We supply robot kits to schools and hobby builders, who add their own boards, batteries and small grippers. We want a mini tracked robot chassis, delivered with its drive motors fitted and ready for the customer's electronics.

1. Volume is 3,000 a year. This is a cheap product, and cost weighs heavily in every choice.
2. The bare chassis must fit within 190 mm long, 210 mm wide and 65 mm high at every setting. It may weigh at most 650 g without batteries and boards.
3. It carries 1 kg on top, on a flat area of at least 120 x 70 mm.
4. Boards stand on M3 pillars with 6 mm studs, in positions that differ between customers. Our battery holder needs two M3 fixings, 20 mm apart on the centre line.
5. The supply is 12 V, with 12 W for the whole drive at rated load. Customers' controllers have one keyed two-pole JST XH header (2.5 mm pitch, 3 A) for each motor. The plugs must reach 40 mm above the top.
6. Free-running speed is at least 0.8 m/s, forward and back. With full payload it must climb a 10 degree ramp and turn on the spot on a hard floor.
7. It is used indoors on dry floors and short carpet, with at least 10 mm clear under the body.
8. Tracks work loose. The owner must be able to take up the slack with an ordinary hand key and without removing a motor. Damage at one spot of a track must not mean buying a whole new track.
9. The maker is a small metalworking and moulding shop. There is money for one plastics mould only, and assembly is by hand at a bench.

The designer's answer:

**What a turn on the spot costs**

The chassis' own mass and the payload set the loads. I expect about 0.57 kg of chassis, so with 1 kg on top the weight is 1.57 x 9.81 = 15.4 N. For strength I let one wheel carry all of it, as when the chassis rests on one corner.

Speed comes next. A 20-tooth sprocket on an 8 mm track pitch moves 160 mm a turn, so 0.8 m/s needs 300 rpm. A bought 33 mm gearmotor with an 18.7:1 gearbox runs at 350 rpm on 12 V, which gives 0.93 m/s. I estimate its torque at 0.06 N m rated and 0.2 N m at stall. At the 25.5 mm effective radius that is 2.35 N per track rated and 7.8 N stalled.

On the ramp, gravity takes 15.4 x sin 10° = 2.7 N. Allowing a tenth of the weight for track drag, each track pulls 2.1 N, just inside the rating. Turning is harder. I fit no road wheels, so the weight stands near the four wheels, 54 mm from the middle. With friction of 0.5, the scrub moment is 0.5 x 15.4 x 54 = 416 N mm. Over 145 mm between track middles that is 2.9 N per track, or 3.6 N with drag. This is above the rating but under half the stall pull, so the chassis turns, but how long the motor bears it isn't shown. A slower gearbox would cure that and miss the speed. Road wheels would spread the weight but add parts to a cheap product.

**Two motors between two tracks**

The obvious layout puts both motors at the same end. Each is 41 mm long with a 2 mm boss behind it, so a pair needs 86 mm before any solder tags, and I have 83 mm between the side walls. Widening the body spends width on nothing useful. I put the motors at opposite corners instead, each facing the other track's idler. One side is then the other turned half a turn, and both use the same pieces, including the one moulded link.

The frame is a single 2 mm sheet of aluminium 5052-H32, laser-cut and bent. Its top is 140 x 79 mm, and four ears, 42 mm long and 38 mm deep, hang from it. Two full side walls would be simpler to draw, but the 52 mm between the ears would add about 22 g and carry nothing. With the full weight on an idler's outer disc, 37 mm from the ear's middle, the moment is 570 N mm. Across the idler slot 27 mm of the ear's width remains, a section modulus of 18 mm³, so the stress is 32 MPa. A stalled track can pull on the idler with twice 7.8 N, which twists the same section: 3 x 15.6 x 37 / (27 x 2²) = 16 MPa of shear.

The gearbox shaft is 5 mm off the motor's middle. I turn the motor so that its middle lies inboard of the shaft and a little below it. That leaves 4.3 mm between motor and deck, and a 6 mm stud through the 2 mm sheet needs 4. Six slots and eight holes, all 4 mm wide, take M3 pillars. Two of the holes are 20 mm apart on the centre line for the battery holder. A 14 mm hole passes the plugs.

**A track that can be mended**

A one-piece rubber belt would be quiet, but one cut scraps it, and a loop this size would take the only mould. I choose 47 pinned links a side. Every link is black PA6, 45 mm wide, from one mould with a slide on each side for the pin holes. At 282,000 links a year the tool earns its keep. The pins are headed steel wire of 1.2 mm, with a short knurl that grips the link's inner knuckle.

The sprocket has two toothed discs with their middles 30 mm apart, which hold a wide link square. The inner one pushes on a bare stub of the hinge at the track's edge, and the outer one reaches into a window in the link. The teeth bear on round knuckles in both directions. They pass 0.26 mm under the bar that bridges the window.

The idler's two discs are 48 mm across, so the links lie almost flush on their rims. Two horns on each link run between these discs with 0.5 mm to spare on each side, and this keeps the track on.

All the discs are stamped from 2 mm 5052-H32. The two sprocket discs share an outline and openings and differ only in the centre hole. Brass hexagon pillars with M3 threads space them, 28 mm long in the sprocket and 17 mm in the idler.

**Overhung wheels**

An outboard bearing for the sprocket would need a bracket outside the track. I let the motor's own shaft carry it, through a turned 6061-T6 coupling with two grub screws. The full weight and the stalled pull add to 17 N at the outer disc, 38.5 mm from the coupling's end. The flatted 4 mm shaft has a section modulus of about 5.2 mm³, so it sees about 130 MPa, which steel takes as a rare peak. Daily running on four wheels (5.3 N) reverses about 40 MPa, and even three times that at the flat's notch is under plain steel's fatigue limit of about 200 MPa. The gearbox's sintered bush is the part that will wear.

The idler turns on two flanged 4 x 7 x 2.5 mm ball bearings on a stainless 303 stub axle. A spring tensioner would set itself but adds pieces. I use a slot: a tongue on the axle slides in the ear and keeps it from turning while an M4 screw clamps it. It moves 2 mm inward to close the track and 3 mm outward. Those 3 mm take up 6 mm of loop, or 0.13 mm of wear and swelling per link.

**Leads, building and upkeep**

Each motor has a red and a black 24 AWG lead to a keyed XH plug. The leads run through a clip under the deck, and the plug is parked in a second clip until the customer passes it up through the hole.

The idlers go on first, because a straight driver then reaches each axle screw through the opposite ear's empty motor hole. Motors and sprockets follow. The links are pinned into an open strip in a bench comb, wrapped round the wheels with the idler pushed in, and closed with one pin in the slack top run. Then the idler is drawn out and locked.

Later the opposite motor stands in line with that screw, its end boss about 35 mm from the screw head. An angled key fits there, and so does a ball-end driver at 22 degrees. For a broken link, the owner slackens the track, presses out the link's two pins on the bottom run, where they pass under the body, and fits a new link. Changing a motor means opening the track and taking the sprocket off.

**Against the brief**

- Volume and price: the process choices suit 3,000 a year; not costed, and must be before release.
- Size: met. It is 190 mm wide (limit 210) and 57 mm high (65). It is 165 mm long as delivered and 171 mm with both idlers fully out (190).
- Mass: met. My sum by groups (deck 86, motors 200, sprockets 94, idlers 83, tracks 107) is 570 g, and this is the nominal figure, against 650 g.
- Payload: the idler ear (32 MPa, yield about 190) and the motor shaft (about 130 MPa) carry it, but I have no side-load rating for the gearbox's bush; to be tested. Its maker must also allow 17 N at 40 mm from the boss, or the sprocket needs an outboard bearing.
- Flat top: met, 140 x 79 mm for 120 x 70.
- Boards and battery holder: met for the holder. Board pillars slide lengthwise, but the slots' rows lie only 16.5, 29, 45.5 or 62 mm apart. The buyer must name the boards, and other spacings need new slots. As the motors come fitted, a nut over a motor must be slid in from the side.
- Supply: missed. 12 W allows each motor 0.5 A, but a straight line from 0.1 A free to 2 A stalled gives 0.67 A at the rated torque, or 16 W for both. Turning on the spot draws more, and a stalled motor draws about 2 A through a 3 A plug. Before release the gearmotor drawn here must give way to one of the same size, speed and stall torque, measured to draw at most 0.5 A at 0.06 N m. It may cost more.
- Plug reach: about 55 mm above the cable hole by lead length, where 40 is asked; to be tested.
- Speed: met both ways. Track drag takes about 4% off the free-running 0.93 m/s without payload and 10% with all of it, which leaves 0.9 and 0.84, above the 0.8 needed.
- Ramp and turning: sufficient in pull on paper with assumed friction and drag; to be tested. Turns take 0.093 N m, which exceeds the rated torque, and carpet will raise it further. The new gearmotor must be rated for that, or road wheels added.
- Ground clearance: met on hard floors, 11.2 mm under the motors for 10. On carpet the grousers can sink in 1.6 mm, down to the links' rims, which leaves 9.6 mm: missed. The motors must be turned level, which lifts them 0.9 mm, and the deck raised as much; to be tested.
- Slack and repair: met, with a tight reach for the key.
- One mould and bench assembly: met, as only the link is moulded in-house.

These weak spots stay open: the overhung bush, bearings with shields but no seals, and pin grip in nylon. I estimate that grip at 37 N new and 12 N once relaxed, still to be tested. If pins creep out they need a longer knurl, and if fluff gets in, the bearings need seals.

design.py (build123d, millimetres) builds the pieces and their assembly, and ends with product, the parts list, where each made piece names the folder of its shop programs. Its other words: bodies: what moves as one, the first standing still; joins: how the copies of a body hold; joints: a tree, each at 0 in the pose drawn; loops: pins that close a linkage; couples: gears, screws, belts and cables; rolls: how it runs on the floor; cables: drawn only; order: each copy with the way it comes from, and how far; show: about six seconds of the product at work; along: threaded on before the wire is fixed; carries: the load of its use; yearly: how many are made in a year; spec: the ratings, loads, sizes and flows of such a product; drives: what moves each axis; tools: tool points with their payload; tolerances: datums, sizes and fits that matter, by piece. Part 1 of 2:

FILE: design.py
"""Mini tracked robot chassis: a bent deck, two gearmotors at opposite corners, and two pinned link tracks."""
from math import acos, asin, atan2, cos, degrees, dist, hypot, radians, sin, tan

from build123d import *


# Running gear. Tracks, wheels, couplings and ears have their _Y outward from the chassis' middle plane.
SHEET = 2
WHEELBASE = 108
PITCH = 8
TEETH = 20
TOOTH_STEP = 360 / TEETH
PITCH_R = PITCH / 2 / sin(radians(TOOTH_STEP / 2))
GROUSER_H = 3  # over the hinge pin
AXLE_X = WHEELBASE / 2
AXLE_Z = PITCH_R + GROUSER_H
LINKS = TEETH + 2 * WHEELBASE // PITCH
IDLER_X = AXLE_X - 0.03  # set in its slot so that the top run sags a little
TRACK_Y = 50
SPROCKET_Y = TRACK_Y + 2
IDLER_Y = TRACK_Y + 9.5
M3_CLEAR = 3.4

# Deck
DECK_L, DECK_W, DECK_Z = 140, 79, 50.5
DECK_CORNER = 1.5
BEND_R = 2
EAR_X, EAR_L, EAR_DROP, EAR_CORNER = 47, 42, 38, 10
EAR_Y = DECK_W / 2 + BEND_R  # inner face
AXLE_DROP = DECK_Z - AXLE_Z
CABLE_HOLE_D, CABLE_HOLE_X = 14, 41.5
DECK_HOLE_D = 4  # holes and slots pass M3 board pillars
DECK_HOLES = [(-57, 23), (-57, -23), (-42.5, 23), (-30, -23), (-13.5, 30.5), (-13.5, -30.5), (4.5, 0), (24.5, 0)]
DECK_SLOTS = [(-47, 31, 29), (43.5, 31, 30), (CABLE_HOLE_X, 14.5, 36)]  # pairs: x, y, length between centres
BOSS_HOLE_D = 8.4
COUNTERSINK_D = 6.3  # takes an ISO 7046 M3 head flush
TAKE_UP, TAKE_UP_BACK = 5, 2  # the idler's travel: 2 inward to close the track, 3 outward for hinge play and damp, and more in all than one link makes up
TONGUE_PLAY, SLOT_CORNER = 0.2, 1

# Gearmotor 33GB-520, 18.7:1
MOTOR_D, GEARBOX_L, CAN_L, CAP_L = 33, 19, 20, 2
MOTOR_OFFSET, MOTOR_TURN = 5, 10  # its middle lies inboard of the shaft and a little under it, which leaves room for M3 nuts and studs under the deck
MOTOR_BOSS_D, MOTOR_BOSS_H = 8, 2
MOTOR_SCREW_R, MOTOR_SCREW_START, MOTOR_SCREW_L, MOTOR_THREAD_L = 12, 60, 6, 5
SHAFT_D, SHAFT_FLAT, SHAFT_L, SHAFT_FLAT_L = 4, 3.5, 15, 12
BUSH_L = 6
CAP_BOSS_D, CAP_BOSS_TOP_D, CAP_BOSS_H = 12, 8, 2
CAP_KEY_W, CAP_KEY_L, CAP_KEY_T = 4, 2, 1
STAKE_D, STAKE_DEPTH, STAKE_Z, STAKE_ANGLE = 1.2, 0.3, 16.5, -25  # three dimples hold the gearbox's sleeve
TAG_R, TAG_ANGLE, TAG_W, TAG_L, TAG_T, TAG_ROOT = 10.5, -35, 3, 5.5, 0.4, 1.5
TAG_EYE, TAG_EYE_Z = 1.4, 3.5
MOTOR_L = GEARBOX_L + CAN_L + CAP_L

# Wheel discs
WINDOW_R0, WINDOW_R1, WINDOW_CORNER = 11.5, 19, 1
LOCATOR_R, LOCATOR_D = 18, 3
WHEEL_HOLE_D = 3.2
ROOT_R, TIP_R, TIP_ROUND, ROOT_ROUND, FLANK_ANGLE = 24, 27, 1.2, 1.2, 18
TOOTH_APEX = TIP_R - TIP_ROUND + TIP_ROUND / sin(radians(FLANK_ANGLE))  # where the two flanks would meet
SPROCKET_SCREW_R, SPROCKET_WINDOW = 10.5, 66
HUB_HOLE_D = 4.2  # passes the M4 hub screw
IDLER_D, IDLER_SCREW_R, IDLER_WINDOW = 48, 8.5, 72

# Pillars
PILLAR_AF, PILLAR_CHAMFER = 4.7, 0.4
PILLAR_CORNER = PILLAR_AF / 2 / cos(radians(30))
SPROCKET_PILLAR_L, IDLER_PILLAR_L = 28, 17
PILLAR_THREAD_L, PILLAR_DRILL_L = 7.5, 9.5  # the short pillar is tapped through
TAP_DRILL = {2: 1.6, 3: 2.5, 4: 3.3}
THREAD_PITCH = {2: 0.4, 3: 0.5, 4: 0.7}
DRILL_POINT, MOUTH = 118, 0.15

# Coupling
COUPLING_D, COUPLING_Y = 12, 44.5
COUPLING_L = SPROCKET_Y + SHEET + SPROCKET_PILLAR_L - COUPLING_Y
COUPLING_BORE_D, COUPLING_BORE_L = SHAFT_D + 0.02, 13  # slips on the 4 mm D shaft
COUPLING_THREAD_L, COUPLING_DRILL_L = 15.5, 18
KEY_FLAT, KEY_PLAY = 5.2, 0.25  # flat from the axis, which keys the inner disc
KEY_L = SPROCKET_Y + SHEET + 0.5 - COUPLING_Y
GRUB_Z, GRUB_L = 3.5, 4
EDGE = 0.4

# Idler bearing MF74ZZ and stub axle
BEARING_BORE, BEARING_D, BEARING_W = 4, 7, 2.5
BEARING_FLANGE_D, BEARING_FLANGE_W, BEARING_RING_D, BEARING_EDGE = 8.2, 0.6, 4.8, 0.1
BEARING_SEAT_D, SEAT_LEAD_IN = BEARING_D - 0.01, 0.2
IDLER_W = IDLER_PILLAR_L + 2 * SHEET
AXLE_D, AXLE_STEP_D, AXLE_STEP_L = 10, BEARING_RING_D, 0.6  # the step bears on the inner ring only
SPINDLE_D, END_PLAY = BEARING_BORE - 0.01, 0.3  # the upper limit of 4 f7
TONGUE_W, TONGUE_L, TONGUE_EDGE = 6, SHEET - 0.4, 0.3  # two flats in the ear's slot hold the axle against its screw's torque
AXLE_SHOULDER = IDLER_Y - BEARING_FLANGE_W - EAR_Y - SHEET
AXLE_L = AXLE_SHOULDER + IDLER_W + 2 * BEARING_FLANGE_W + END_PLAY
AXLE_THREAD_L, AXLE_DRILL_L = 9.8, 12
TIP_THREAD_L, TIP_DRILL_L = 5.8, 7.2
WASHER_D, WASHER_BORE, WASHER_T = 16, 4.3, 1.2

# Track link: x across from the inner edge, y from its own pin to the next, z toward the tread. Widths hold at z = 0, where the mould parts.
LINK_W, HINGE_L, DRAFT = 45, 42, 3
KNUCKLE_R, HINGE_PLAY = 1.5, 0.2
PIN_SEAT_D, PIN_HOLE_D, PIN_LEAD_IN = 1.3, 1.4, 0.3  # a link holds its own pin, and its fingers turn on the next
PIN_HOLES = ((0, PIN_SEAT_D), (PITCH - 0.1, PIN_HOLE_D))  # y, d: the fingers' holes lie back by their play, so that a taut track keeps its pitch
ROOM_R = KNUCKLE_R + HINGE_PLAY
FLOOR_T, RIM_H, RIM_T, POCKET_ROUND = 1.2, 1.4, 0.75, 0.3
FINGERS = [(4.8, 12.2, 6, 10.4), (14.6, 22.6, 16.4, 20.8), (25, 31.6, 26.6, 30.8), (35.2, 41.6, 36.2, 39.4)]  # root from, to; tip from, to
FINGER_NECK = PITCH - ROOM_R
WEB_L = 5.3
GROUSER_W, GROUSER_ENDS = 2.3, (2, 5)
NOTCHES, NOTCH_W, NOTCH_DEPTH = (9, 19.5, 30), 1.2, 0.5
BAR_Y, BAR_W, BAR_TOP = 3.3, 1.1, 2.8  # bridges the sprocket window, clear of the floor
BAR_Z = 2  # its underside, which the teeth pass 0.3 below
BAR_FEET, BAR_SPAN, BAR_SHOULDER = (30, 36.8), (31.3, 35.5), 35.8
TAB_Y, TAB_H, TAB_POCKET_Y = 1.3, 0.7, 2.3
HORNS, HORN_T, HORN_L, HORN_H, HORN_TIP = (13, 27), 2, 3.4, 4.5, 1.4
HORN_Y = 3.5
GROUSER_MARKS, GROUSER_MARK_D = ((1.3, 2.3), (18.1, 2.8), (39.8, 2.1)), 1.1  # the mould's round pin marks: x, z of the floor
INNER_MARKS, INNER_MARK_Y, INNER_MARK_D, INNER_MARK_DEPTH = (18.6, 38.1), 3.7, 3, 0.1
HINGE_RANGE = (-12, 60)  # from straight: a little short of where two links meet, backward and inward
LAST_LINK_SWING = 50
PIN_D, PIN_L, PIN_HEAD_D, PIN_HEAD_H, PIN_HEAD_ROUND = 1.2, 41.8, 2.3, 0.6, 0.25  # goes in from the inner edge
PIN_POINT_D, PIN_POINT_L = 0.6, 0.8  # finds a hole that lies 0.35 off
PIN_KNURL_D, PIN_KNURL_L = 1.32, 4  # a cross knurl whose crests of 1.42 bite into the long inner knuckle; it is drawn at its mean diameter

# Motor leads: gripped by a clip near the cable hole, their spare length looped under the deck, their plugs parked in a second clip
LEAD_D, LEAD_GRIP = 1.3, 1.22
LEAD_BOWS = ((42, 8.5, 35.5), (29, 4.5, 43.5))  # on the way up from the outer and the inner tag
PLUG_W, PLUG_T, PLUG_L, PLUG_PITCH = 5.7, 4.1, 7.6, 2.5  # mates with a two-pole JST XH header
CLIP_BASE, CLIP_T, CLIP_L = 12, 0.8, 5
LEAD_Y, PLUG_Y, LEAD_RISE_X = 6.5, 20, 19
LEAD_CLIP_X, LEAD_LOOP_X, PLUG_CLIP_X = (14.5, -14.5), (-28, -22), (14.5, 43.5)  # near, far

MESH_LEAD = TOOTH_STEP / 2 + FLANK_ANGLE - degrees(asin((KNUCKLE_R + TOOTH_APEX * sin(radians(FLANK_ANGLE))) / PITCH_R))
SPROCKET_ANGLES = (-TOOTH_STEP / 2 - MESH_LEAD, 6.75 * TOOTH_STEP + MESH_LEAD)  # driving toward +x, the two sides pull on opposite flanks
IDLER_ANGLES = (176, 252)
GROUND_PIN, GROUND_PIN_X = 12, (6, 0)  # counted from link 1, which lies halfway round the sprocket

UP = (Align.CENTER, Align.CENTER, Align.MIN)
DOWN = (Align.CENTER, Align.CENTER, Align.MAX)


def polar(r, angle):
    return r * cos(radians(angle)), r * sin(radians(angle))


def point_depth(d):
    return d / 2 / tan(radians(DRILL_POINT / 2))


def tapped_hole(plane, d, thread_l, drill_l):
    """A blind thread that runs into the plane, with its tap drill and the drill's point."""
    drill = TAP_DRILL[d]
    with BuildPart(mode=Mode.PRIVATE) as hole:
        with BuildSketch(Plane.XZ):
            Polygon((0, 0), (0, -drill_l - point_depth(drill)), (drill / 2, -drill_l), (drill / 2, -thread_l), (d / 2, -thread_l), (d / 2, -MOUTH), (d / 2 + MOUTH, 0), align=None)
        revolve(axis=Axis.Z)
    return plane * hole.part


def motor_screws():
    """The gearbox's three threads, from the output shaft."""
    return [(x - MOTOR_OFFSET, y) for x, y in (polar(MOTOR_SCREW_R, MOTOR_SCREW_START + 120 * k) for k in range(3))]


def motor_holes():
    """The same three in the deck's ear, from the axle."""
    return [tuple(Vector(x, y).rotate(Axis.Z, MOTOR_TURN))[:2] for x, y in motor_screws()]


def deck_top():
    with BuildSketch() as top:
        RectangleRounded(DECK_L, DECK_W, DECK_CORNER)
        with Locations((CABLE_HOLE_X, 0)):
            Circle(CABLE_HOLE_D / 2, mode=Mode.SUBTRACT)
        with Locations(*DECK_HOLES):
            Circle(DECK_HOLE_D / 2, mode=Mode.SUBTRACT)
        for x, y, length in DECK_SLOTS:
            with Locations((x, y), (x, -y)):
                SlotCenterToCenter(length, DECK_HOLE_D, mode=Mode.SUBTRACT)
    return top.sketch


def deck_ears():
    """One side's two ears below the bend, seen from outside: the idler's on the left, the motor's on the right."""
    with BuildSketch() as ears:
        with Locations((-EAR_X, -EAR_DROP), (EAR_X, -EAR_DROP)):
            Rectangle(EAR_L, EAR_DROP - SHEET - BEND_R, align=(Align.CENTER, Align.MIN))
        fillet(ears.vertices().group_by(Axis.Y)[0], EAR_CORNER)
        with Locations((TAKE_UP_BACK - TAKE_UP / 2 - AXLE_X, -AXLE_DROP)):
            RectangleRounded(AXLE_D + TAKE_UP, TONGUE_W + TONGUE_PLAY, SLOT_CORNER, mode=Mode.SUBTRACT)
        with Locations((AXLE_X, -AXLE_DROP)):
            Circle(BOSS_HOLE_D / 2, mode=Mode.SUBTRACT)
            with Locations(*motor_holes()):
                Circle(M3_CLEAR / 2, mode=Mode.SUBTRACT)
    return ears.sketch


def make_deck():
    top, ears = deck_top(), deck_ears()
    with BuildPart() as deck:
        extrude(top, amount=-SHEET)
        for turn in (0, 180):
            side = Plane.XZ.rotated((0, 0, turn))
            for x in (-EAR_X, EAR_X):
                with BuildSketch(side.offset(DECK_W / 2)):
                    with Locations((x, -SHEET / 2)):
                        Rectangle(EAR_L, SHEET)
                revolve(axis=Axis(side.from_local_coords((0, -SHEET - BEND_R, DECK_W / 2)), side.x_dir), revolution_arc=90)
            extrude(side.offset(EAR_Y) * ears, amount=SHEET)
            with Locations(side.offset(EAR_Y + SHEET)):
                with Locations(*[(AXLE_X + x, y - AXLE_DROP) for x, y in motor_holes()]):
                    CounterSinkHole(M3_CLEAR / 2, COUNTERSINK_D / 2, SHEET, 90)
    return deck.part


def tooth_corners():
    """The sprocket's outline as corners with their radii: x, y, r."""
    half = degrees(atan2((TOOTH_APEX - ROOT_R) * tan(radians(FLANK_ANGLE)), ROOT_R))
    tooth = [(ROOT_R, -half, ROOT_ROUND), (TOOTH_APEX, 0, TIP_ROUND), (ROOT_R, half, ROOT_ROUND)]
    return [(*polar(r, k * TOOTH_STEP + angle), corner) for k in range(TEETH) for r, angle, corner in tooth]


def toothed_outline():
    with BuildSketch() as outline:
        Polygon(*[corner[:2] for corner in tooth_corners()], align=None)
        fillet([v for v in outline.vertices() if Vector(v).length > TIP_R], TIP_ROUND)
        fillet([v for v in outline.vertices() if Vector(v).length < ROOT_R + 0.1], ROOT_ROUND)
    return outline.sketch


def disc_openings(screw_r, window_angle):
    """Three windows, three screw holes between them, and the hole that lines two discs up."""
    with BuildSketch() as window:
        with BuildLine():
            inner = CenterArc((0, 0), WINDOW_R0, -window_angle / 2, window_angle)
            outer = CenterArc((0, 0), WINDOW_R1, -window_angle / 2, window_angle)
            Line(inner @ 0, outer @ 0)
            Line(inner @ 1, outer @ 1)
        make_face()
        fillet(window.vertices(), WINDOW_CORNER)
    with BuildSketch() as openings:
        with PolarLocations(0, 3, 60):
            add(window.sketch)
        with PolarLocations(screw_r, 3):
            Circle(WHEEL_HOLE_D / 2)
        with Locations((LOCATOR_R, 0)):
            Circle(LOCATOR_D / 2)
    return openings.sketch


def keyed_hole():
    with BuildSketch() as hole:
        Circle((COUPLING_D + KEY_PLAY) / 2)
        split(bisect_by=Plane.XZ.offset(-KEY_FLAT - KEY_PLAY / 2), keep=Keep.TOP)
        fillet(hole.vertices().group_by(Axis.Y)[-1], SHEET / 2)
    return hole.sketch


def make_outer_sprocket_disc():
    outline, openings = toothed_outline(), disc_openings(SPROCKET_SCREW_R, SPROCKET_WINDOW)
    with BuildPart() as disc:
        with BuildSketch():
            add(outline)
            add(openings, mode=Mode.SUBTRACT)
            Circle(HUB_HOLE_D / 2, mode=Mode.SUBTRACT)
        extrude(amount=SHEET)
    return disc.part


def make_inner_sprocket_disc():
    outline, openings, hole = toothed_outline(), disc_openings(SPROCKET_SCREW_R, SPROCKET_WINDOW), keyed_hole()
    with BuildPart() as disc:
        with BuildSketch():
            add(outline)
            add(openings, mode=Mode.SUBTRACT)
            add(hole, mode=Mode.SUBTRACT)
        extrude(amount=SHEET)
    return disc.part


def make_idler_disc():
    openings = disc_openings(IDLER_SCREW_R, IDLER_WINDOW)
    with BuildPart() as disc:
        with BuildSketch():
            Circle(IDLER_D / 2)
            add(openings, mode=Mode.SUBTRACT)
            Circle(BEARING_SEAT_D / 2, mode=Mode.SUBTRACT)  # press seat of an MF74 bearing
        extrude(amount=SHEET)
        chamfer(disc.edges().group_by(Axis.Z)[-1].sort_by_distance((0, 0, SHEET))[0], SEAT_LEAD_IN)
    return disc.part


def pillar_blank(length):
    with BuildPart() as blank:
        Cylinder(PILLAR_CORNER, length, align=UP)
        chamfer(blank.edges().filter_by(GeomType.CIRCLE), PILLAR_CHAMFER)
        with BuildSketch():
            RegularPolygon(PILLAR_AF / 2, 6, major_radius=False)
        extrude(amount=length, mode=Mode.INTERSECT)
    return blank.part


def make_sprocket_pillar():
    blank = pillar_blank(SPROCKET_PILLAR_L)
    holes = [tapped_hole(end, 3, PILLAR_THREAD_L, PILLAR_DRILL_L) for end in (-Plane.XY, Plane.XY.offset(SPROCKET_PILLAR_L))]
    with BuildPart() as pillar:
        add(blank)
        add(holes, mode=Mode.SUBTRACT)
    return pillar.part


def make_idler_pillar():
    blank = pillar_blank(IDLER_PILLAR_L)
    with BuildPart() as pillar:
        add(blank)
        Hole(3 / 2)
        chamfer(pillar.edges().filter_by(GeomType.CIRCLE).sort_by(SortBy.RADIUS)[:2], MOUTH)
    return pillar.part


def make_coupling():
    hub_thread = tapped_hole(Plane.XY.offset(COUPLING_L), 4, COUPLING_THREAD_L, COUPLING_DRILL_L)
    with BuildPart() as coupling:
        Cylinder(COUPLING_D / 2, COUPLING_L, align=UP)
        Cylinder(COUPLING_BORE_D / 2, COUPLING_BORE_L, align=UP, mode=Mode.SUBTRACT)
        with Locations((0, 0, COUPLING_BORE_L)):
            Cone(COUPLING_BORE_D / 2, 0, point_depth(COUPLING_BORE_D), align=UP, mode=Mode.SUBTRACT)
        rims = coupling.edges().filter_by(GeomType.CIRCLE).group_by(Axis.Z)
        chamfer(rims[0] + rims[-1], EDGE)
        add(hub_thread, mode=Mode.SUBTRACT)
        with Locations((0, KEY_FLAT, 0)):
            Box(COUPLING_D, COUPLING_D, KEY_L, align=(Align.CENTER, Align.MIN, Align.MIN), mode=Mode.SUBTRACT)
        with Locations((0, 0, GRUB_Z)):
            Cylinder(3 / 2, COUPLING_D + 1, rotation=(90, 0, 0), mode=Mode.SUBTRACT)  # M3 through both walls
    return coupling.part


def make_stub_axle():
    """z = 0 is the face that bears on the ear."""
    foot = Plane.XY.offset(-TONGUE_L)
    threads = [tapped_hole(-foot, 4, AXLE_THREAD_L, AXLE_DRILL_L), tapped_hole(Plane.XY.offset(AXLE_L), 2, TIP_THREAD_L, TIP_DRILL_L)]
    with BuildPart() as axle:
        with Locations(foot):
            Cylinder(AXLE_D / 2, TONGUE_L + AXLE_SHOULDER - AXLE_STEP_L, align=UP)
        chamfer(axle.edges().filter_by(GeomType.CIRCLE), EDGE)
        with BuildSketch(Plane.YZ):
            side = TONGUE_W / 2
            Polygon((side, 0), (side, TONGUE_EDGE - TONGUE_L), (side - TONGUE_EDGE, -TONGUE_L), (AXLE_D, -TONGUE_L), (AXLE_D, 0), align=None)
            mirror(about=Plane.YZ)
        extrude(amount=AXLE_D, both=True, mode=Mode.SUBTRACT)
        Cylinder(AXLE_STEP_D / 2, AXLE_SHOULDER, align=UP)
        Cylinder(SPINDLE_D / 2, AXLE_L, align=UP)  # slip fit in two MF74 bearings
        chamfer(axle.edges().group_by(Axis.Z)[-1], MOUTH)
        add(threads, mode=Mode.SUBTRACT)
    return axle.part


def lean(height):
    """How far a drafted wall falls back over that height."""
    return height * tan(radians(DRAFT))


def drafted(plan, height, angle=DRAFT):
    """Each face of a level plan, raised by height (lowered, if negative), with walls that lean by angle from the mould's parting: inward as they rise."""
    solids = []
    for face in plan.faces():
        with BuildPart() as block:
            extrude(face, amount=height, dir=(0, 0, 1))
            draft(block.faces().filter_by(Plane.XY, reverse=True), Plane.XY, angle)
        solids.append(block.part)
    return solids


def flank(root, tip, y):
    """Where a finger's side lies at y."""
    return root + (tip - root) * y / FINGER_NECK


def pocket(left, right, y0, y1, rim):
    """The corners of a pocket between two finger sides, each given as (root, tip)."""
    return [(flank(*left, y0) + rim, y0), (flank(*right, y0) - rim, y0), (flank(*right, y1) - rim, y1), (flank(*left, y1) + rim, y1)]


def tread_pockets():
    """One in each finger, two in the web and two in the outer tab."""
    floors = [pocket((root0, tip0), (root1, tip1), KNUCKLE_R, FINGER_NECK - 0.1, RIM_T) for root0, root1, tip0, tip1 in FINGERS]
    floors += [pocket(one[1::2], other[0::2], KNUCKLE_R + 0.1, WEB_L - RIM_T, 0) for one, other in zip(FINGERS[:2], FINGERS[1:3])]
    for x0, x1 in ((FINGERS[3][1] - RIM_T, HINGE_L + HINGE_PLAY), (HINGE_L + HINGE_PLAY + RIM_T, LINK_W - RIM_T)):
        floors.append(pocket((x0, x0), (x1, x1), TAB_POCKET_Y, FINGER_NECK - RIM_T, 0))
    with BuildSketch() as plan:
        for corners in floors:
            Polygon(*corners, align=None)
    hollows = drafted(plan.sketch, RIM_H, -DRAFT)
    with BuildPart() as pockets:
        add(hollows)
        fillet(pockets.edges() - pockets.edges().group_by(Axis.Z)[-1], POCKET_ROUND)
    return pockets.part


def link_plate():
    """Four tapered fingers that end in knuckles, a web between the first three, and a low tab at the outer edge."""
    with BuildSketch() as plan:
        for root0, root1, tip0, tip1 in FINGERS:
            Polygon((root0, 0), (root1, 0), (tip1, FINGER_NECK), (tip1, PITCH + ROOM_R), (tip0, PITCH + ROOM_R), (tip0, FINGER_NECK), align=None)
        with Locations((FINGERS[0][3], 0)):
            Rectangle(FINGERS[2][2] - FINGERS[0][3], WEB_L, align=Align.MIN)
    with BuildSketch() as tab_plan:
        with Locations((FINGERS[3][3] - RIM_T, TAB_Y)):
            Rectangle(LINK_W - FINGERS[3][3] + RIM_T, FINGER_NECK - TAB_Y, align=Align.MIN)
    fingers = drafted(plan.sketch, ROOM_R) + drafted(plan.sketch, -ROOM_R, -DRAFT)
    tab = drafted(tab_plan.sketch, TAB_H) + drafted(tab_plan.sketch, -FLOOR_T, -DRAFT)
    pockets = tread_pockets()
    with BuildPart() as plate:
        add(fingers)
        with BuildSketch(Plane.YZ):
            with Locations((0, -FLOOR_T)):
                Rectangle(PITCH, FLOOR_T + RIM_H, align=Align.MIN)
            with Locations((PITCH, 0)):
                Circle(KNUCKLE_R)
        extrude(amount=HINGE_L, mode=Mode.INTERSECT)
        add(tab)
        add(pockets, mode=Mode.SUBTRACT)
    return plate.part


def hinge_bar():
    """A link's own knuckles as one bar, with the grouser on it: rounded off at both ends, and notched."""
    with BuildPart() as bar:
        with BuildSketch(Plane.YZ):
            Circle(KNUCKLE_R)
            Trapezoid(GROUSER_W, GROUSER_H, 90 - DRAFT, align=(Align.CENTER, Align.MIN))
        extrude(amount=HINGE_L)
        with BuildSketch(Plane.XZ):
            with BuildLine():
                top = Line((GROUSER_ENDS[0], GROUSER_H), (HINGE_L - GROUSER_ENDS[1], GROUSER_H))
                outer = TangentArc(top @ 1, (HINGE_L - lean(ROOM_R), ROOM_R), tangent=(1, 0))
                inner = TangentArc(top @ 0, (lean(ROOM_R), ROOM_R), tangent=(-1, 0))
                Polyline(outer @ 1, (HINGE_L, 0), (HINGE_L - lean(ROOM_R), -ROOM_R), (lean(ROOM_R), -ROOM_R), (0, 0), inner @ 1)
            make_face()
            with Locations(*[(x, GROUSER_H) for x in NOTCHES]):
                Trapezoid(NOTCH_W, 2 * NOTCH_DEPTH, 90 - DRAFT, rotation=180, mode=Mode.SUBTRACT)
        extrude(amount=ROOM_R, both=True, mode=Mode.INTERSECT)
    return bar.part


def finger_rooms():
    """Under the grouser, for the fingers of the link behind."""
    with BuildSketch(Plane.XY.offset(-ROOM_R)) as plan:
        for _, _, tip0, tip1 in FINGERS:
            with Locations(((tip0 + tip1) / 2, 0)):
                Rectangle(tip1 - tip0 + 2 * HINGE_PLAY, 2 * ROOM_R)
    return drafted(plan.sketch, 2 * ROOM_R)


def across_window(outline):
    """A rib of the bar's width, with that outline in x and z."""
    with BuildPart() as rib:
        with BuildSketch(Plane.YZ):
            with Locations((BAR_Y, 0)):
                Trapezoid(BAR_W, GROUSER_H, 90 - DRAFT, align=(Align.CENTER, Align.MIN))
        extrude(amount=LINK_W)
        with BuildSketch(Plane.XZ):
            Polygon(*outline, align=None)
        extrude(amount=PITCH, both=True, mode=Mode.INTERSECT)
    return rib.part


def tooth_way():
    """The opening under the bar."""
    start, end = BAR_SPAN
    return [(start, 0), (end, 0), (end - lean(BAR_Z), BAR_Z), (start + lean(BAR_Z), BAR_Z)]


def make_track_link():
    start, end = BAR_FEET
    bar = across_window([(start, 0), *[tooth_way()[k] for k in (0, 3, 2, 1)], (end, 0), (end - lean(RIM_H), RIM_H), (BAR_SHOULDER, BAR_TOP), (start + lean(BAR_TOP), BAR_TOP)])
    plate, hinge, rooms = link_plate(), hinge_bar(), finger_rooms()
    with BuildPart() as link:
        add([plate, hinge, bar])
        add(rooms, mode=Mode.SUBTRACT)
        # Guide horns, which run between the idler's discs
        for x in HORNS:
            with BuildSketch(Plane.XY.offset(-FLOOR_T)):
                with Locations((x, HORN_Y)):
                    Rectangle(HORN_T, HORN_L)
            with BuildSketch(Plane.XY.offset(-FLOOR_T - HORN_H)):
                with Locations((x, HORN_Y)):
                    Rectangle(HORN_T - 2 * lean(HORN_H), HORN_TIP)
            loft(ruled=True)
        # Pin holes, and the lead-in where the pin enters
        with BuildSketch(Plane.YZ):
            for y, d in PIN_HOLES:
                with Locations((y, 0)):
                    Circle(d / 2)
        extrude(amount=HINGE_L, mode=Mode.SUBTRACT)
        with Locations(Plane.YZ):
            Cone(PIN_SEAT_D / 2 + PIN_LEAD_IN, PIN_SEAT_D / 2, PIN_LEAD_IN, align=UP, mode=Mode.SUBTRACT)
        # Pin marks on the grouser and on the inner face
        with Locations(*[(x, 0, z) for x, z in GROUSER_MARKS]):
            Cone(GROUSER_MARK_D / 2, GROUSER_MARK_D / 2 + lean(1), 1, align=UP, mode=Mode.SUBTRACT)
        with Locations(*[(x, INNER_MARK_Y, -FLOOR_T) for x in INNER_MARKS]):
            Cylinder(INNER_MARK_D / 2, INNER_MARK_DEPTH, align=UP, mode=Mode.SUBTRACT)
    return link.part


def make_track_pin():
    with BuildPart() as pin:
        Cylinder(PIN_D / 2, PIN_L - PIN_POINT_L, align=DOWN)
        with Locations((0, 0, -PIN_L)):
            Cone(PIN_POINT_D / 2, PIN_D / 2, PIN_POINT_L, align=UP)
        Cylinder(PIN_KNURL_D / 2, PIN_KNURL_L, align=DOWN)  # knurled, to grip the inner knuckle
        Cylinder(PIN_HEAD_D / 2, PIN_HEAD_H, align=UP)
        fillet(pin.edges().group_by(Axis.Z)[-1], PIN_HEAD_ROUND)
    return pin.part


# Bought parts. The gearmotor's parts, except its tags, share one origin: on the shaft, in the mounting face.
def cap_keys():
    """The end cap's four lugs, which lie in notches of the can."""
    with BuildPart() as keys:
        with Locations((-MOTOR_OFFSET, 0, -GEARBOX_L - CAN_L)):
            with PolarLocations(MOTOR_D / 2 - CAP_KEY_T, 4, 45 + TAG_ANGLE):
                Box(2 * CAP_KEY_T, CAP_KEY_W, CAP_KEY_L, align=(Align.MIN, Align.CENTER, Align.MIN))
            Cylinder(MOTOR_D / 2, CAP_KEY_L, align=UP, mode=Mode.INTERSECT)
    return keys.part


def make_motor_case():
    keys = cap_keys()
    with BuildPart() as case:
        with Locations((-MOTOR_OFFSET, 0, -GEARBOX_L)):
            Cylinder(MOTOR_D / 2, CAN_L, align=DOWN)
            fillet(case.edges().group_by(Axis.Z)[-1], 1)
            Cylinder(MOTOR_D / 2, GEARBOX_L, align=UP)
        chamfer(case.edges().group_by(Axis.Z)[-1], 0.5)
        with Locations((-MOTOR_OFFSET, 0, -STAKE_Z)):
            with PolarLocations(MOTOR_D / 2, 3, STAKE_ANGLE):
                Cone(STAKE_D / 4, STAKE_D * 3 / 4, 2 * STAKE_DEPTH, rotation=(0, 90, 0), mode=Mode.SUBTRACT)
        add(keys, mode=Mode.SUBTRACT)
        with Locations(*motor_screws()):
            Cylinder(3 / 2, MOTOR_THREAD_L, align=DOWN, mode=Mode.SUBTRACT)
        Cylinder(MOTOR_BOSS_D / 2, MOTOR_BOSS_H, align=UP)
        with Locations((0, 0, MOTOR_BOSS_H)):
            Cylinder(SHAFT_D / 2 + 0.02, MOTOR_BOSS_H + BUSH_L + 0.1, align=DOWN, mode=Mode.SUBTRACT)
    return case.part


def make_motor_end_cap():
    keys = cap_keys()
    with BuildPart() as cap:
        with Locations((-MOTOR_OFFSET, 0, -MOTOR_L)):
            Cylinder(MOTOR_D / 2, CAP_L, align=UP)
            fillet(cap.edges().group_by(Axis.Z)[0], 0.5)
            Cone(CAP_BOSS_TOP_D / 2, CAP_BOSS_D / 2, CAP_BOSS_H, align=DOWN)
            fillet(cap.edges().group_by(Axis.Z)[0], 0.8)
            with PolarLocations(MOTOR_D / 2, 4, 45 + TAG_ANGLE):
                Box(2 * CAP_KEY_T, CAP_KEY_W, CAP_L - CAP_KEY_T / 2, align=UP, mode=Mode.SUBTRACT)  # notches over the lugs
            with PolarLocations(TAG_R, 2, TAG_ANGLE):
                Box(TAG_T, TAG_W, TAG_ROOT, align=UP, mode=Mode.SUBTRACT)
        add(keys)
    return cap.part


def make_motor_tag():
    with BuildPart() as tag:
        with BuildSketch(Plane.YZ):
            with Locations((0, TAG_ROOT)):
                Rectangle(TAG_W, TAG_ROOT + TAG_L, align=(Align.CENTER, Align.MAX))
            fillet(vertices().group_by(Axis.Y)[0], 1)
            with Locations((0, -TAG_EYE_Z)):
                SlotOverall(TAG_EYE + 1, TAG_EYE, rotation=90, mode=Mode.SUBTRACT)
        extrude(amount=TAG_T / 2, both=True)
    return tag.part


def make_motor_shaft():
    with BuildPart() as shaft:
        with Locations((0, 0, -BUSH_L)):
            Cylinder(SHAFT_D / 2, BUSH_L + SHAFT_L, align=UP)
        chamfer(shaft.edges().group_by(Axis.Z)[-1], 0.3)
        with Locations((0, SHAFT_FLAT - SHAFT_D / 2, SHAFT_L)):
            Box(SHAFT_D, SHAFT_D, SHAFT_FLAT_L, align=(Align.CENTER, Align.MIN, Align.MAX), mode=Mode.SUBTRACT)
    return shaft.part


def make_bearing_outer_ring():
    """z = 0 is the flange's seating face; the flange lies above it."""
    with BuildPart() as ring:
        Cylinder(BEARING_D / 2, BEARING_W - BEARING_FLANGE_W, align=DOWN)
        chamfer(ring.edges().group_by(Axis.Z)[0], BEARING_EDGE)
        Cylinder(BEARING_FLANGE_D / 2, BEARING_FLANGE_W, align=UP)
        Hole(BEARING_RING_D / 2 + 0.03)
        with Locations((0, 0, BEARING_FLANGE_W), (0, 0, BEARING_FLANGE_W - BEARING_W)):
            Cylinder(BEARING_D / 2 - 0.4, 0.4, mode=Mode.SUBTRACT)  # the shields lie back
    return ring.part


def make_bearing_inner_ring():
    with BuildPart() as ring:
        with Locations((0, 0, BEARING_FLANGE_W)):
            Cylinder(BEARING_RING_D / 2, BEARING_W, align=DOWN)
        Hole(BEARING_BORE / 2)
        chamfer(ring.edges().filter_by(GeomType.CIRCLE).group_by(SortBy.RADIUS)[0], BEARING_EDGE)
    return ring.part


def cap_screw(d, length, head_d, key):
    with BuildPart() as screw:
        Cylinder(head_d / 2, d, align=UP)
        chamfer(screw.edges().group_by(Axis.Z)[-1], d / 10)
        Cylinder(d / 2, length, align=DOWN)
        chamfer(screw.edges().group_by(Axis.Z)[0], 0.12 * d)
        with BuildSketch(Plane.XY.offset(d)):
            RegularPolygon(key / 2, 6, major_radius=False)
        extrude(amount=-0.55 * d, mode=Mode.SUBTRACT)
    return screw.part


def cross_recess(top, span, depth):
    with BuildPart() as recess:
        with BuildSketch(Plane.XY.offset(top)):
            Rectangle(span, span / 4)
            Rectangle(span / 4, span)
        extrude(amount=-depth)
        with Locations((0, 0, top)):
            Cone(span / 6, span / 2, depth, align=DOWN, mode=Mode.INTERSECT)
    return recess.part


def make_wheel_screw():
    return cap_screw(3, 8, 5.5, 2.5)


def make_hub_screw():
    return cap_screw(4, 16, 7, 3)


def make_axle_screw():
    return cap_screw(4, 10, 7, 3)


def make_retaining_screw():
    """A pan head on a collar, which overlaps the bearing's inner ring."""
    collar_d, collar_t, head_d, head_h = 5, 0.5, 3.5, 1.7
    recess = cross_recess(head_h, 2.2, 1)
    with BuildPart() as screw:
        Cylinder(collar_d / 2, collar_t, align=UP)
        Cylinder(head_d / 2, head_h, align=UP)
        fillet(screw.edges().group_by(Axis.Z)[-1], 0.6)
        Cylinder(1, 5, align=DOWN)
        chamfer(screw.edges().group_by(Axis.Z)[0], 0.24)
        add(recess, mode=Mode.SUBTRACT)
    return screw.part


def make_motor_screw():
    """z = 0 is the top of the head, flush with the sheet."""
    head_r = 2.75
    recess = cross_recess(0, 3, 1.6)
    with BuildPart() as screw:
        Cone(1.5, COUNTERSINK_D / 2, COUNTERSINK_D / 2 - 1.5, align=DOWN)
        Cylinder(head_r, SHEET, align=DOWN, mode=Mode.INTERSECT)
        Cylinder(1.5, MOTOR_SCREW_L, align=DOWN)
        chamfer(screw.edges().group_by(Axis.Z)[0], 0.3)
        add(recess, mode=Mode.SUBTRACT)
    return screw.part


def make_grub_screw():
    with BuildPart() as screw:
        Cylinder(1.5, GRUB_L, align=DOWN)
        chamfer(screw.edges().group_by(Axis.Z)[0], 0.36)
        with BuildSketch():
            RegularPolygon(0.75, 6, major_radius=False)
        extrude(amount=-1.6, mode=Mode.SUBTRACT)
    return screw.part


def make_axle_washer():
    with BuildPart() as washer:
        Cylinder(WASHER_D / 2, WASHER_T, align=UP)
        Hole(WASHER_BORE / 2)
    return washer.part


def make_motor_plug():
    """Along x, with the leads entering at -x."""
    with BuildPart() as plug:
        Box(PLUG_L, PLUG_W, PLUG_T)
        with Locations((-PLUG_L / 2, 0, 0)):
            Box(0.8, PLUG_W + 1.6, PLUG_T, align=(Align.MIN, Align.CENTER, Align.CENTER))  # grip
        with Locations(*[(PLUG_L / 2, y, -PLUG_T / 2) for y in (-PLUG_PITCH / 2, PLUG_PITCH / 2)]):
            Box(4, 0.8, 0.6, align=(Align.MAX, Align.CENTER, Align.MAX))  # keys
        with Locations(*[(PLUG_L / 2, y, 0) for y in (-PLUG_PITCH / 2, PLUG_PITCH / 2)]):
            Box(8, 0.9, 0.9, mode=Mode.SUBTRACT)  # contacts
    return plug.part


def clip_base():
    """The adhesive face is z = 0."""
    with BuildPart() as base:
        Box(CLIP_BASE, CLIP_BASE, CLIP_T, align=DOWN)
        fillet(base.edges().filter_by(Axis.Z), 1.5)
    return base.part


def make_plug_clip():
    base = clip_base()
    with BuildPart() as clip:
        add(base)
        with BuildSketch(Plane.YZ):
            inner, low = PLUG_W / 2, -CLIP_T - PLUG_T
            Polygon((inner, -CLIP_T), (inner, low), (inner - 0.3, low), (inner + 0.2, low - 1.2), (inner + CLIP_T, low - 1.2), (inner + CLIP_T, -CLIP_T), align=None)
            mirror(about=Plane.YZ)
        extrude(amount=CLIP_L / 2, both=True)
    return clip.part


def make_lead_clip():
    """A sprung arm with a lip holds two leads against the base."""
    base = clip_base()
    with BuildPart() as clip:
        add(base)
        with BuildSketch(Plane.YZ):
            inner, low = PLUG_W / 2, -CLIP_T - LEAD_GRIP
            Polygon((-inner, -CLIP_T), (-inner, low), (inner - 0.6, low), (inner - 0.6, low + 0.5), (inner + CLIP_T, low - CLIP_T),
                    (-inner - CLIP_T, low - CLIP_T), (-inner - CLIP_T, -CLIP_T), align=None)
        extrude(amount=CLIP_L / 2, both=True)
    return clip.part


# Places. Side 0 is the near one; side 1 is the same, turned half a turn about the upright centre line.
SIDES = (0, 1)
SIDE_NAMES = ("near", "far")
OUTWARD = ([0, -1, 0], [0, 1, 0])
FLIP = Rot(180, 0, 0)


def on_side(side, x, z, y):
    """A frame whose z points outward, and whose x and y are as seen from outside."""
    return Rot(0, 0, 180 * side) * Plane.XZ.location * Pos(x, z, y)


def on_motor(side, y=EAR_Y):
    return on_side(side, AXLE_X, AXLE_Z, y) * Rot(0, 0, MOTOR_TURN)


def on_sprocket(side, y):
    return on_side(side, AXLE_X, AXLE_Z, y) * Rot(0, 0, SPROCKET_ANGLES[side])


def on_idler(side, y):
    return on_side(side, -IDLER_X, AXLE_Z, y) * Rot(0, 0, IDLER_ANGLES[side])


def on_tag(side, k):
    return on_motor(side) * Pos(-MOTOR_OFFSET, 0, -MOTOR_L) * Rot(0, 0, TAG_ANGLE + 180 * k) * Pos(TAG_R, 0, 0)


def three(place, r):
    return [place * Rot(0, 0, 120 * k) * Pos(r, 0, 0) for k in range(3)]


def wheel_screws(side):
    """Sprocket inside and outside, then idler inside and outside."""
    sprocket_w = SPROCKET_PILLAR_L + 2 * SHEET
    return [*three(on_sprocket(side, SPROCKET_Y) * FLIP, SPROCKET_SCREW_R), *three(on_sprocket(side, SPROCKET_Y + sprocket_w), SPROCKET_SCREW_R),
            *three(on_idler(side, IDLER_Y) * FLIP, IDLER_SCREW_R), *three(on_idler(side, IDLER_Y + IDLER_W), IDLER_SCREW_R)]


def grub_screws(side):
    """The first bears on the shaft's flat, the second on its back."""
    centre = on_sprocket(side, COUPLING_Y + GRUB_Z)
    return [centre * Rot(-90, 0, 0) * Pos(0, 0, SHAFT_FLAT - SHAFT_D / 2 + GRUB_L), centre * Rot(90, 0, 0) * Pos(0, 0, SHAFT_D / 2 + GRUB_L)]


def bearings(side):
    return [on_idler(side, IDLER_Y) * FLIP, on_idler(side, IDLER_Y + IDLER_W)]


def wrapped(gap):
    """Where the pins lie on a wheel, from its bottom round to just past its top, if the last pin on the ground is gap short of the axle."""
    reach = hypot(gap, PITCH_R)
    first = degrees(acos((reach ** 2 + PITCH_R ** 2 - PITCH ** 2) / (2 * reach * PITCH_R)) - atan2(gap, PITCH_R))
    return [polar(PITCH_R, first + TOOTH_STEP * k - 90) for k in range(TEETH) if first + TOOTH_STEP * k < 180 + 0.7 * TOOTH_STEP]


def sagging(start, end, links):
    """The pins between start and end, on the shallow arc that so many links span."""
    low, high = 0, TOOTH_STEP / links
    for _ in range(40):
        bend = (low + high) / 2
        span = PITCH * sin(radians(links * bend / 2)) / sin(radians(bend / 2))
        low, high = (bend, high) if span > dist(start, end) else (low, bend)
    slope, points = degrees(atan2(end[1] - start[1], end[0] - start[0])), [start]
    for k in range(links - 1):
        dx, dz = polar(PITCH, slope + bend * (k - (links - 1) / 2))
        points.append((points[-1][0] + dx, points[-1][1] + dz))
    return points[1:]


def hinge_points(side, travel=0):
    """The pins of one track from the axles' level, clockwise from outside, once the chassis has driven so far toward +x."""
    x0 = GROUND_PIN_X[side] + travel * (2 * side - 1)
    ahead = [(x0 - PITCH * k, -PITCH_R) for k in range(int((x0 + IDLER_X) // PITCH) + 1)]
    behind = [(x0 + PITCH * k, -PITCH_R) for k in range(int((AXLE_X - x0) // PITCH) + 1)]
    ahead += [(-IDLER_X - x, z) for x, z in wrapped(ahead[-1][0] + IDLER_X)]
    behind += [(AXLE_X + x, z) for x, z in wrapped(AXLE_X - behind[-1][0])]
    loop = ahead + sagging(ahead[-1], behind[-1], LINKS + 2 - len(ahead) - len(behind)) + behind[:0:-1]
    return loop[-GROUND_PIN:] + loop[:-GROUND_PIN]


def link_slopes(side, travel=0):
    points = hinge_points(side, travel)
    return [degrees(atan2(z1 - z0, x1 - x0)) for (x0, z0), (x1, z1) in zip(points, points[1:] + points[:1])]


def hinge_bends(side, travel=0):
    """How far each link is bent inward from the one behind it."""
    slopes = link_slopes(side, travel)
    return [(slopes[k - 1] - slopes[k] + 180) % 360 - 180 for k in range(LINKS)]


def track_links(side):
    across = Plane((0, 0, 0), x_dir=(0, 0, 1), z_dir=(0, 1, 0)).location
    return [on_side(side, x, AXLE_Z + z, TRACK_Y) * Rot(0, 0, slope) * across for (x, z), slope in zip(hinge_points(side), link_slopes(side))]


def track_pins(side):
    return [on_side(side, x, AXLE_Z + z, TRACK_Y) * FLIP for x, z in hinge_points(side)]


def under_deck(side, x, y):
    return Rot(0, 0, 180 * side) * Pos(x, y, DECK_Z - SHEET)


def on_plug(side):
    return under_deck(side, PLUG_CLIP_X[side], PLUG_Y) * Pos(0, 0, -CLIP_T - PLUG_T / 2)

if __name__ == "__main__":
    deck, coupling, stub_axle = make_deck(), make_coupling(), make_stub_axle()
    inner_disc, outer_disc, idler_disc = make_inner_sprocket_disc(), make_outer_sprocket_disc(), make_idler_disc()
    sprocket_pillar, idler_pillar = make_sprocket_pillar(), make_idler_pillar()
    link, pin = make_track_link(), make_track_pin()
    motor_case, motor_cap, motor_tag, motor_shaft = make_motor_case(), make_motor_end_cap(), make_motor_tag(), make_motor_shaft()
    outer_ring, inner_ring = make_bearing_outer_ring(), make_bearing_inner_ring()
    wheel_screw, hub_screw, axle_screw, washer = make_wheel_screw(), make_hub_screw(), make_axle_screw(), make_axle_washer()
    retaining_screw, motor_screw, grub_screw = make_retaining_screw(), make_motor_screw(), make_grub_screw()
    plug, plug_clip, lead_clip = make_motor_plug(), make_plug_clip(), make_lead_clip()
    assembly = Compound(children=[
        Location((0, 0, DECK_Z)) * deck,  # Deck-1
        *[on_motor(s) * motor_case for s in SIDES],  # Motor case
        *[on_motor(s) * motor_cap for s in SIDES],  # Motor end cap
        *[on_tag(s, k) * motor_tag for s in SIDES for k in (0, 1)],  # Motor tag
        *[on_sprocket(s, EAR_Y) * motor_shaft for s in SIDES],  # Motor shaft
        *[on_motor(s, EAR_Y + SHEET) * Pos(x, y, 0) * motor_screw for s in SIDES for x, y in motor_screws()],  # Motor screw
        *[on_sprocket(s, COUPLING_Y) * coupling for s in SIDES],  # Coupling
        *[place * grub_screw for s in SIDES for place in grub_screws(s)],  # Grub screw
        *[on_sprocket(s, SPROCKET_Y) * inner_disc for s in SIDES],  # Inner sprocket disc
        *[place * sprocket_pillar for s in SIDES for place in three(on_sprocket(s, SPROCKET_Y + SHEET), SPROCKET_SCREW_R)],  # Sprocket pillar
        *[on_sprocket(s, COUPLING_Y + COUPLING_L) * outer_disc for s in SIDES],  # Outer sprocket disc
        *[on_sprocket(s, COUPLING_Y + COUPLING_L + SHEET) * hub_screw for s in SIDES],  # Hub screw
        *[place * Pos(0, 0, -SHEET) * idler_disc for s in SIDES for place in bearings(s)],  # Idler disc
        *[place * idler_pillar for s in SIDES for place in three(on_idler(s, IDLER_Y + SHEET), IDLER_SCREW_R)],  # Idler pillar
        *[place * wheel_screw for s in SIDES for place in wheel_screws(s)],  # Wheel screw
        *[place * outer_ring for s in SIDES for place in bearings(s)],  # Bearing outer ring
        *[place * inner_ring for s in SIDES for place in bearings(s)],  # Bearing inner ring
        *[on_side(s, -IDLER_X, AXLE_Z, EAR_Y + SHEET) * stub_axle for s in SIDES],  # Stub axle
        *[on_idler(s, EAR_Y + SHEET + AXLE_L) * retaining_screw for s in SIDES],  # Retaining screw
        *[on_idler(s, EAR_Y - WASHER_T) * washer for s in SIDES],  # Axle washer
        *[on_idler(s, EAR_Y - WASHER_T) * FLIP * axle_screw for s in SIDES],  # Axle screw
        *[place * link for s in SIDES for place in track_links(s)],  # Track link
        *[place * pin for s in SIDES for place in track_pins(s)],  # Track pin
        *[under_deck(s, LEAD_CLIP_X[s], LEAD_Y) * lead_clip for s in SIDES],  # Lead clip
        *[under_deck(s, PLUG_CLIP_X[s], PLUG_Y) * plug_clip for s in SIDES],  # Plug clip
        *[on_plug(s) * plug for s in SIDES],  # Motor plug
    ])


def copies(name, side, each=1, first=0, count=None):
    """The names of one side's copies of a piece, of which each side has so many."""
    return [f"{name}-{side * each + k + 1}" for k in range(first, first + (count or each))]


def spot(place, *point):
    return [round(v, 3) for v in (place * Pos(*point)).position]


def heading(place, *way):
    return [round(b - a, 3) for a, b in zip(spot(place, 0, 0, 0), spot(place, *way))]


def thread(d, start, end, male=False):
    return {"male": male, "d": d, "pitch": THREAD_PITCH[d], "from": list(start), "to": list(end)}


def sprocket_body(s):
    return [*copies("Motor shaft", s), *copies("Coupling", s), *copies("Grub screw", s, 2), *copies("Inner sprocket disc", s), *copies("Outer sprocket disc", s),
            *copies("Sprocket pillar", s, 3), *copies("Hub screw", s), *copies("Wheel screw", s, 12, 0, 6)]


def idler_body(s):
    return [*copies("Idler disc", s, 2), *copies("Idler pillar", s, 3), *copies("Bearing outer ring", s, 2), *copies("Wheel screw", s, 12, 6, 6)]


def put(names, way=None, travel=0):
    return {"put": names, "from": way, "travel": travel} if way else {"put": names}


def drive_order(s):
    out, inward, sprocket = OUTWARD[s], OUTWARD[1 - s], f"{SIDE_NAMES[s]} sprocket"
    return [
        put([*copies("Motor case", s), *copies("Motor end cap", s), *copies("Motor tag", s, 2), *copies("Motor shaft", s)], inward, 18),
        put(copies("Motor screw", s, 3), out, 10),
        {"group": sprocket, "steps": [
            put(copies("Inner sprocket disc", s)),
            put(copies("Sprocket pillar", s, 3), out, 10),
            put(copies("Wheel screw", s, 12, 0, 3), inward, 12),
            put(copies("Coupling", s), out, 35),
            put(copies("Outer sprocket disc", s), out, 10),
            put(copies("Wheel screw", s, 12, 3, 3), out, 12),
            put(copies("Hub screw", s), out, 20)]},
        put(["@" + sprocket], out, 20),
        *[put([name], heading(place, 0, 0, 1), 8) for name, place in zip(copies("Grub screw", s, 2), grub_screws(s))],
    ]


def idler_order(s):
    """The idlers go on before the motors: a straight driver runs each axle screw in through the opposite ear's boss hole, loose enough for the tongue to slide."""
    out, inward, idler = OUTWARD[s], OUTWARD[1 - s], f"{SIDE_NAMES[s]} idler"
    return [
        {"group": idler, "steps": [
            put(copies("Idler disc", s, 2, 0, 1)),
            put(copies("Idler pillar", s, 3), out, 10),
            put(copies("Wheel screw", s, 12, 6, 3), inward, 12),
            put(copies("Idler disc", s, 2, 1, 1), out, 10),
            *[put([*copies("Bearing outer ring", s, 2, k, 1), *copies("Bearing inner ring", s, 2, k, 1)], way, 8) for k, way in enumerate((inward, out))],
            put(copies("Stub axle", s), inward, 28),  # lines the bearings up before the outer disc is screwed fast
            put(copies("Wheel screw", s, 12, 9, 3), out, 12),
            put(copies("Retaining screw", s), out, 8)]},
        put(["@" + idler], out, 10),
        put(copies("Axle washer", s), inward, 5),
        put(copies("Axle screw", s), inward, 14),
    ]


def track_order(s):
    """The links are pinned into an open strip on the bench, in a comb that holds them at their pitch and backs the press.

    The strip is wrapped round the wheels with the idler pushed inward in its slot, and closed with one pin in the slack top run.
    Only then is the idler drawn out until the track is snug, and its screw tightened: a straight ball-end driver reaches it
    from the chassis' end, 22 degrees off its axis and past the opposite motor, and so does the kit's angled key.
    """
    links, pins, places = copies("Track link", s, LINKS), copies("Track pin", s, LINKS), track_links(s)
    inward, strip = OUTWARD[1 - s], f"{SIDE_NAMES[s]} strip"
    last = GROUND_PIN + LINKS // 2
    first = last + 1 - LINKS
    steps = [put([links[first]])]
    for k in range(first + 1, last):
        steps += [put([links[k]], heading(places[k], 0, 0, 1), 10), put([pins[k]], inward, LINK_W)]
    swing = {"at": spot(places[last], 0, 0, 0), "axis": inward, "angle": LAST_LINK_SWING}
    path = [heading(places[last], 0, *polar(PITCH, -LAST_LINK_SWING)), heading(places[last], LINK_W + 5, 0, 0)]
    steps += [{"put": [links[last]], "turn": swing, "path": path}, put([pins[last]], inward, LINK_W)]
    idler = [*idler_body(s), *copies("Bearing inner ring", s, 2), *(name for piece in ("Stub axle", "Retaining screw", "Axle washer", "Axle screw") for name in copies(piece, s))]
    slack = {name: heading(on_side(s, 0, 0, 0), TAKE_UP_BACK / 2, 0, 0) for name in idler}
    return [{"group": strip, "steps": steps}, {"put": ["@" + strip], "in_place": "wound"}, {**put([pins[first]], inward, LINK_W), "aside": slack}]


def link_body(s, k):
    return f"{SIDE_NAMES[s]} link {k % LINKS + 1}"


def track_joints(s):
    """Each link hangs on the one behind it, and the last pin closes the loop."""
    name, bends, pins = SIDE_NAMES[s], hinge_bends(s), track_pins(s)
    loop = {"name": f"{name} track", "type": "hinge", "on": "frame", "moves": link_body(s, 0), "at": spot(on_motor(s, TRACK_Y + HINGE_L / 2), 0, 0, 0),
            "axis": [0, 1, 0], "range": [TOOTH_STEP / 2 - 90, 90 - TOOTH_STEP / 2], "limp": True}
    return [loop] + [{"name": f"{name} hinge {k + 1}", "type": "hinge", "on": link_body(s, k - 1), "moves": link_body(s, k), "at": spot(pins[k], 0, 0, -HINGE_L / 2),
                      "axis": OUTWARD[1 - s], "range": [round(end - bends[k], 2) for end in HINGE_RANGE], "limp": True} for k in range(1, LINKS)]


def motor_lead(s, k):
    """From the eye of a tag up to the deck, through the lead clip and round the loop to its contact in the plug."""
    tag, plug, side = on_tag(s, k), on_plug(s), Rot(0, 0, 180 * s)
    apart, z = PLUG_PITCH * (k - 0.5), DECK_Z - SHEET - CLIP_T - LEAD_GRIP / 2
    loop_r = (PLUG_Y - LEAD_Y) / 2 + apart
    way = [(LEAD_BOWS[k], (-1, 0.2, 0.7)),
           *[((x, LEAD_Y - apart, z), (-1, 0, 0)) for x in (LEAD_RISE_X, LEAD_LOOP_X[s])],
           ((LEAD_LOOP_X[s] - loop_r, (LEAD_Y + PLUG_Y) / 2, z), (0, 1, 0)),
           ((LEAD_LOOP_X[s], PLUG_Y + apart, z), (1, 0, 0))]
    return {"d": LEAD_D, "finish": ("black plastic", "red plastic")[k], "through": [
        ["frame", spot(tag, 0, 0, -TAG_EYE_Z), heading(tag, 2 * k - 1, 0, 0)],
        *[["frame", spot(side, *point), heading(side, *direction)] for point, direction in way],
        ["frame", spot(plug, -PLUG_L / 2, apart, 0), heading(plug, 1, 0, 0)]]}


def driven(travel):
    """Every joint's value once the chassis has driven so far."""
    move = {"roll": travel}
    for s, name in enumerate(SIDE_NAMES):
        move[f"{name} drive"] = move[f"{name} idler"] = travel / PITCH * TOOTH_STEP
        for k, (now, drawn) in enumerate(zip(hinge_bends(s, travel), hinge_bends(s))):
            if k:
                move[f"{name} hinge {k + 1}"] = round(now - drawn, 4)
    return move


RUN, STEP = 36, 2
TRAVELS = [*range(STEP, RUN, STEP), *range(RUN, -RUN, -STEP), *range(-RUN, STEP, STEP)]
GEARMOTOR = "gear motor 33GB-520, 33 mm, 18.7:1, 12 V, 350 rpm, 0.06 N m"
BEARING = "flanged ball bearing MF74ZZ 4x7x2.5"
CLIPS = [*copies("Lead clip", 0, 2), *copies("Plug clip", 0, 2)]
GOLD = "#e2bd1e anodised"
PAYLOAD = 1

product = {
    "name": "Mini tracked tank robot chassis",
    "yearly": 3000,
    "pieces": {
        "Deck": {"folder": "deck", "material": "aluminium 5052-H32", "finish": "#3c3d3a anodised"},
        "Inner sprocket disc": {"folder": "inner_sprocket_disc", "material": "aluminium 5052-H32", "finish": GOLD},
        "Outer sprocket disc": {"folder": "outer_sprocket_disc", "material": "aluminium 5052-H32", "finish": GOLD},
        "Idler disc": {"folder": "idler_disc", "material": "aluminium 5052-H32", "finish": GOLD},
        "Sprocket pillar": {"folder": "sprocket_pillar", "material": "brass C360", "finish": "brass"},
        "Idler pillar": {"folder": "idler_pillar", "material": "brass C360", "finish": "brass"},
        "Coupling": {"folder": "coupling", "material": "aluminium 6061-T6", "finish": "aluminium"},
        "Stub axle": {"folder": "stub_axle", "material": "stainless steel 303", "finish": "stainless steel"},
        "Track link": {"folder": "track_link", "material": "PA6", "finish": "black plastic"},
        "Track pin": {"folder": "track_pin", "material": "cold-heading steel C10C", "finish": "blackened steel"},
        "Motor case": {"bought": GEARMOTOR, "material": "steel", "finish": "zinc steel", "grams": 95,
                       "threads": [thread(3, (x, y, 0), (x, y, -MOTOR_THREAD_L)) for x, y in motor_screws()]},
        "Motor end cap": {"bought": GEARMOTOR, "material": "PA6", "finish": "black plastic", "grams": 3},
        "Motor tag": {"bought": GEARMOTOR, "material": "brass", "finish": "brass", "grams": 0.06},
        "Motor shaft": {"bought": GEARMOTOR, "material": "steel", "finish": "steel", "grams": 2},
        "Bearing outer ring": {"bought": BEARING, "material": "steel", "finish": "steel", "grams": 0.25},
        "Bearing inner ring": {"bought": BEARING, "material": "steel", "finish": "steel", "grams": 0.15},
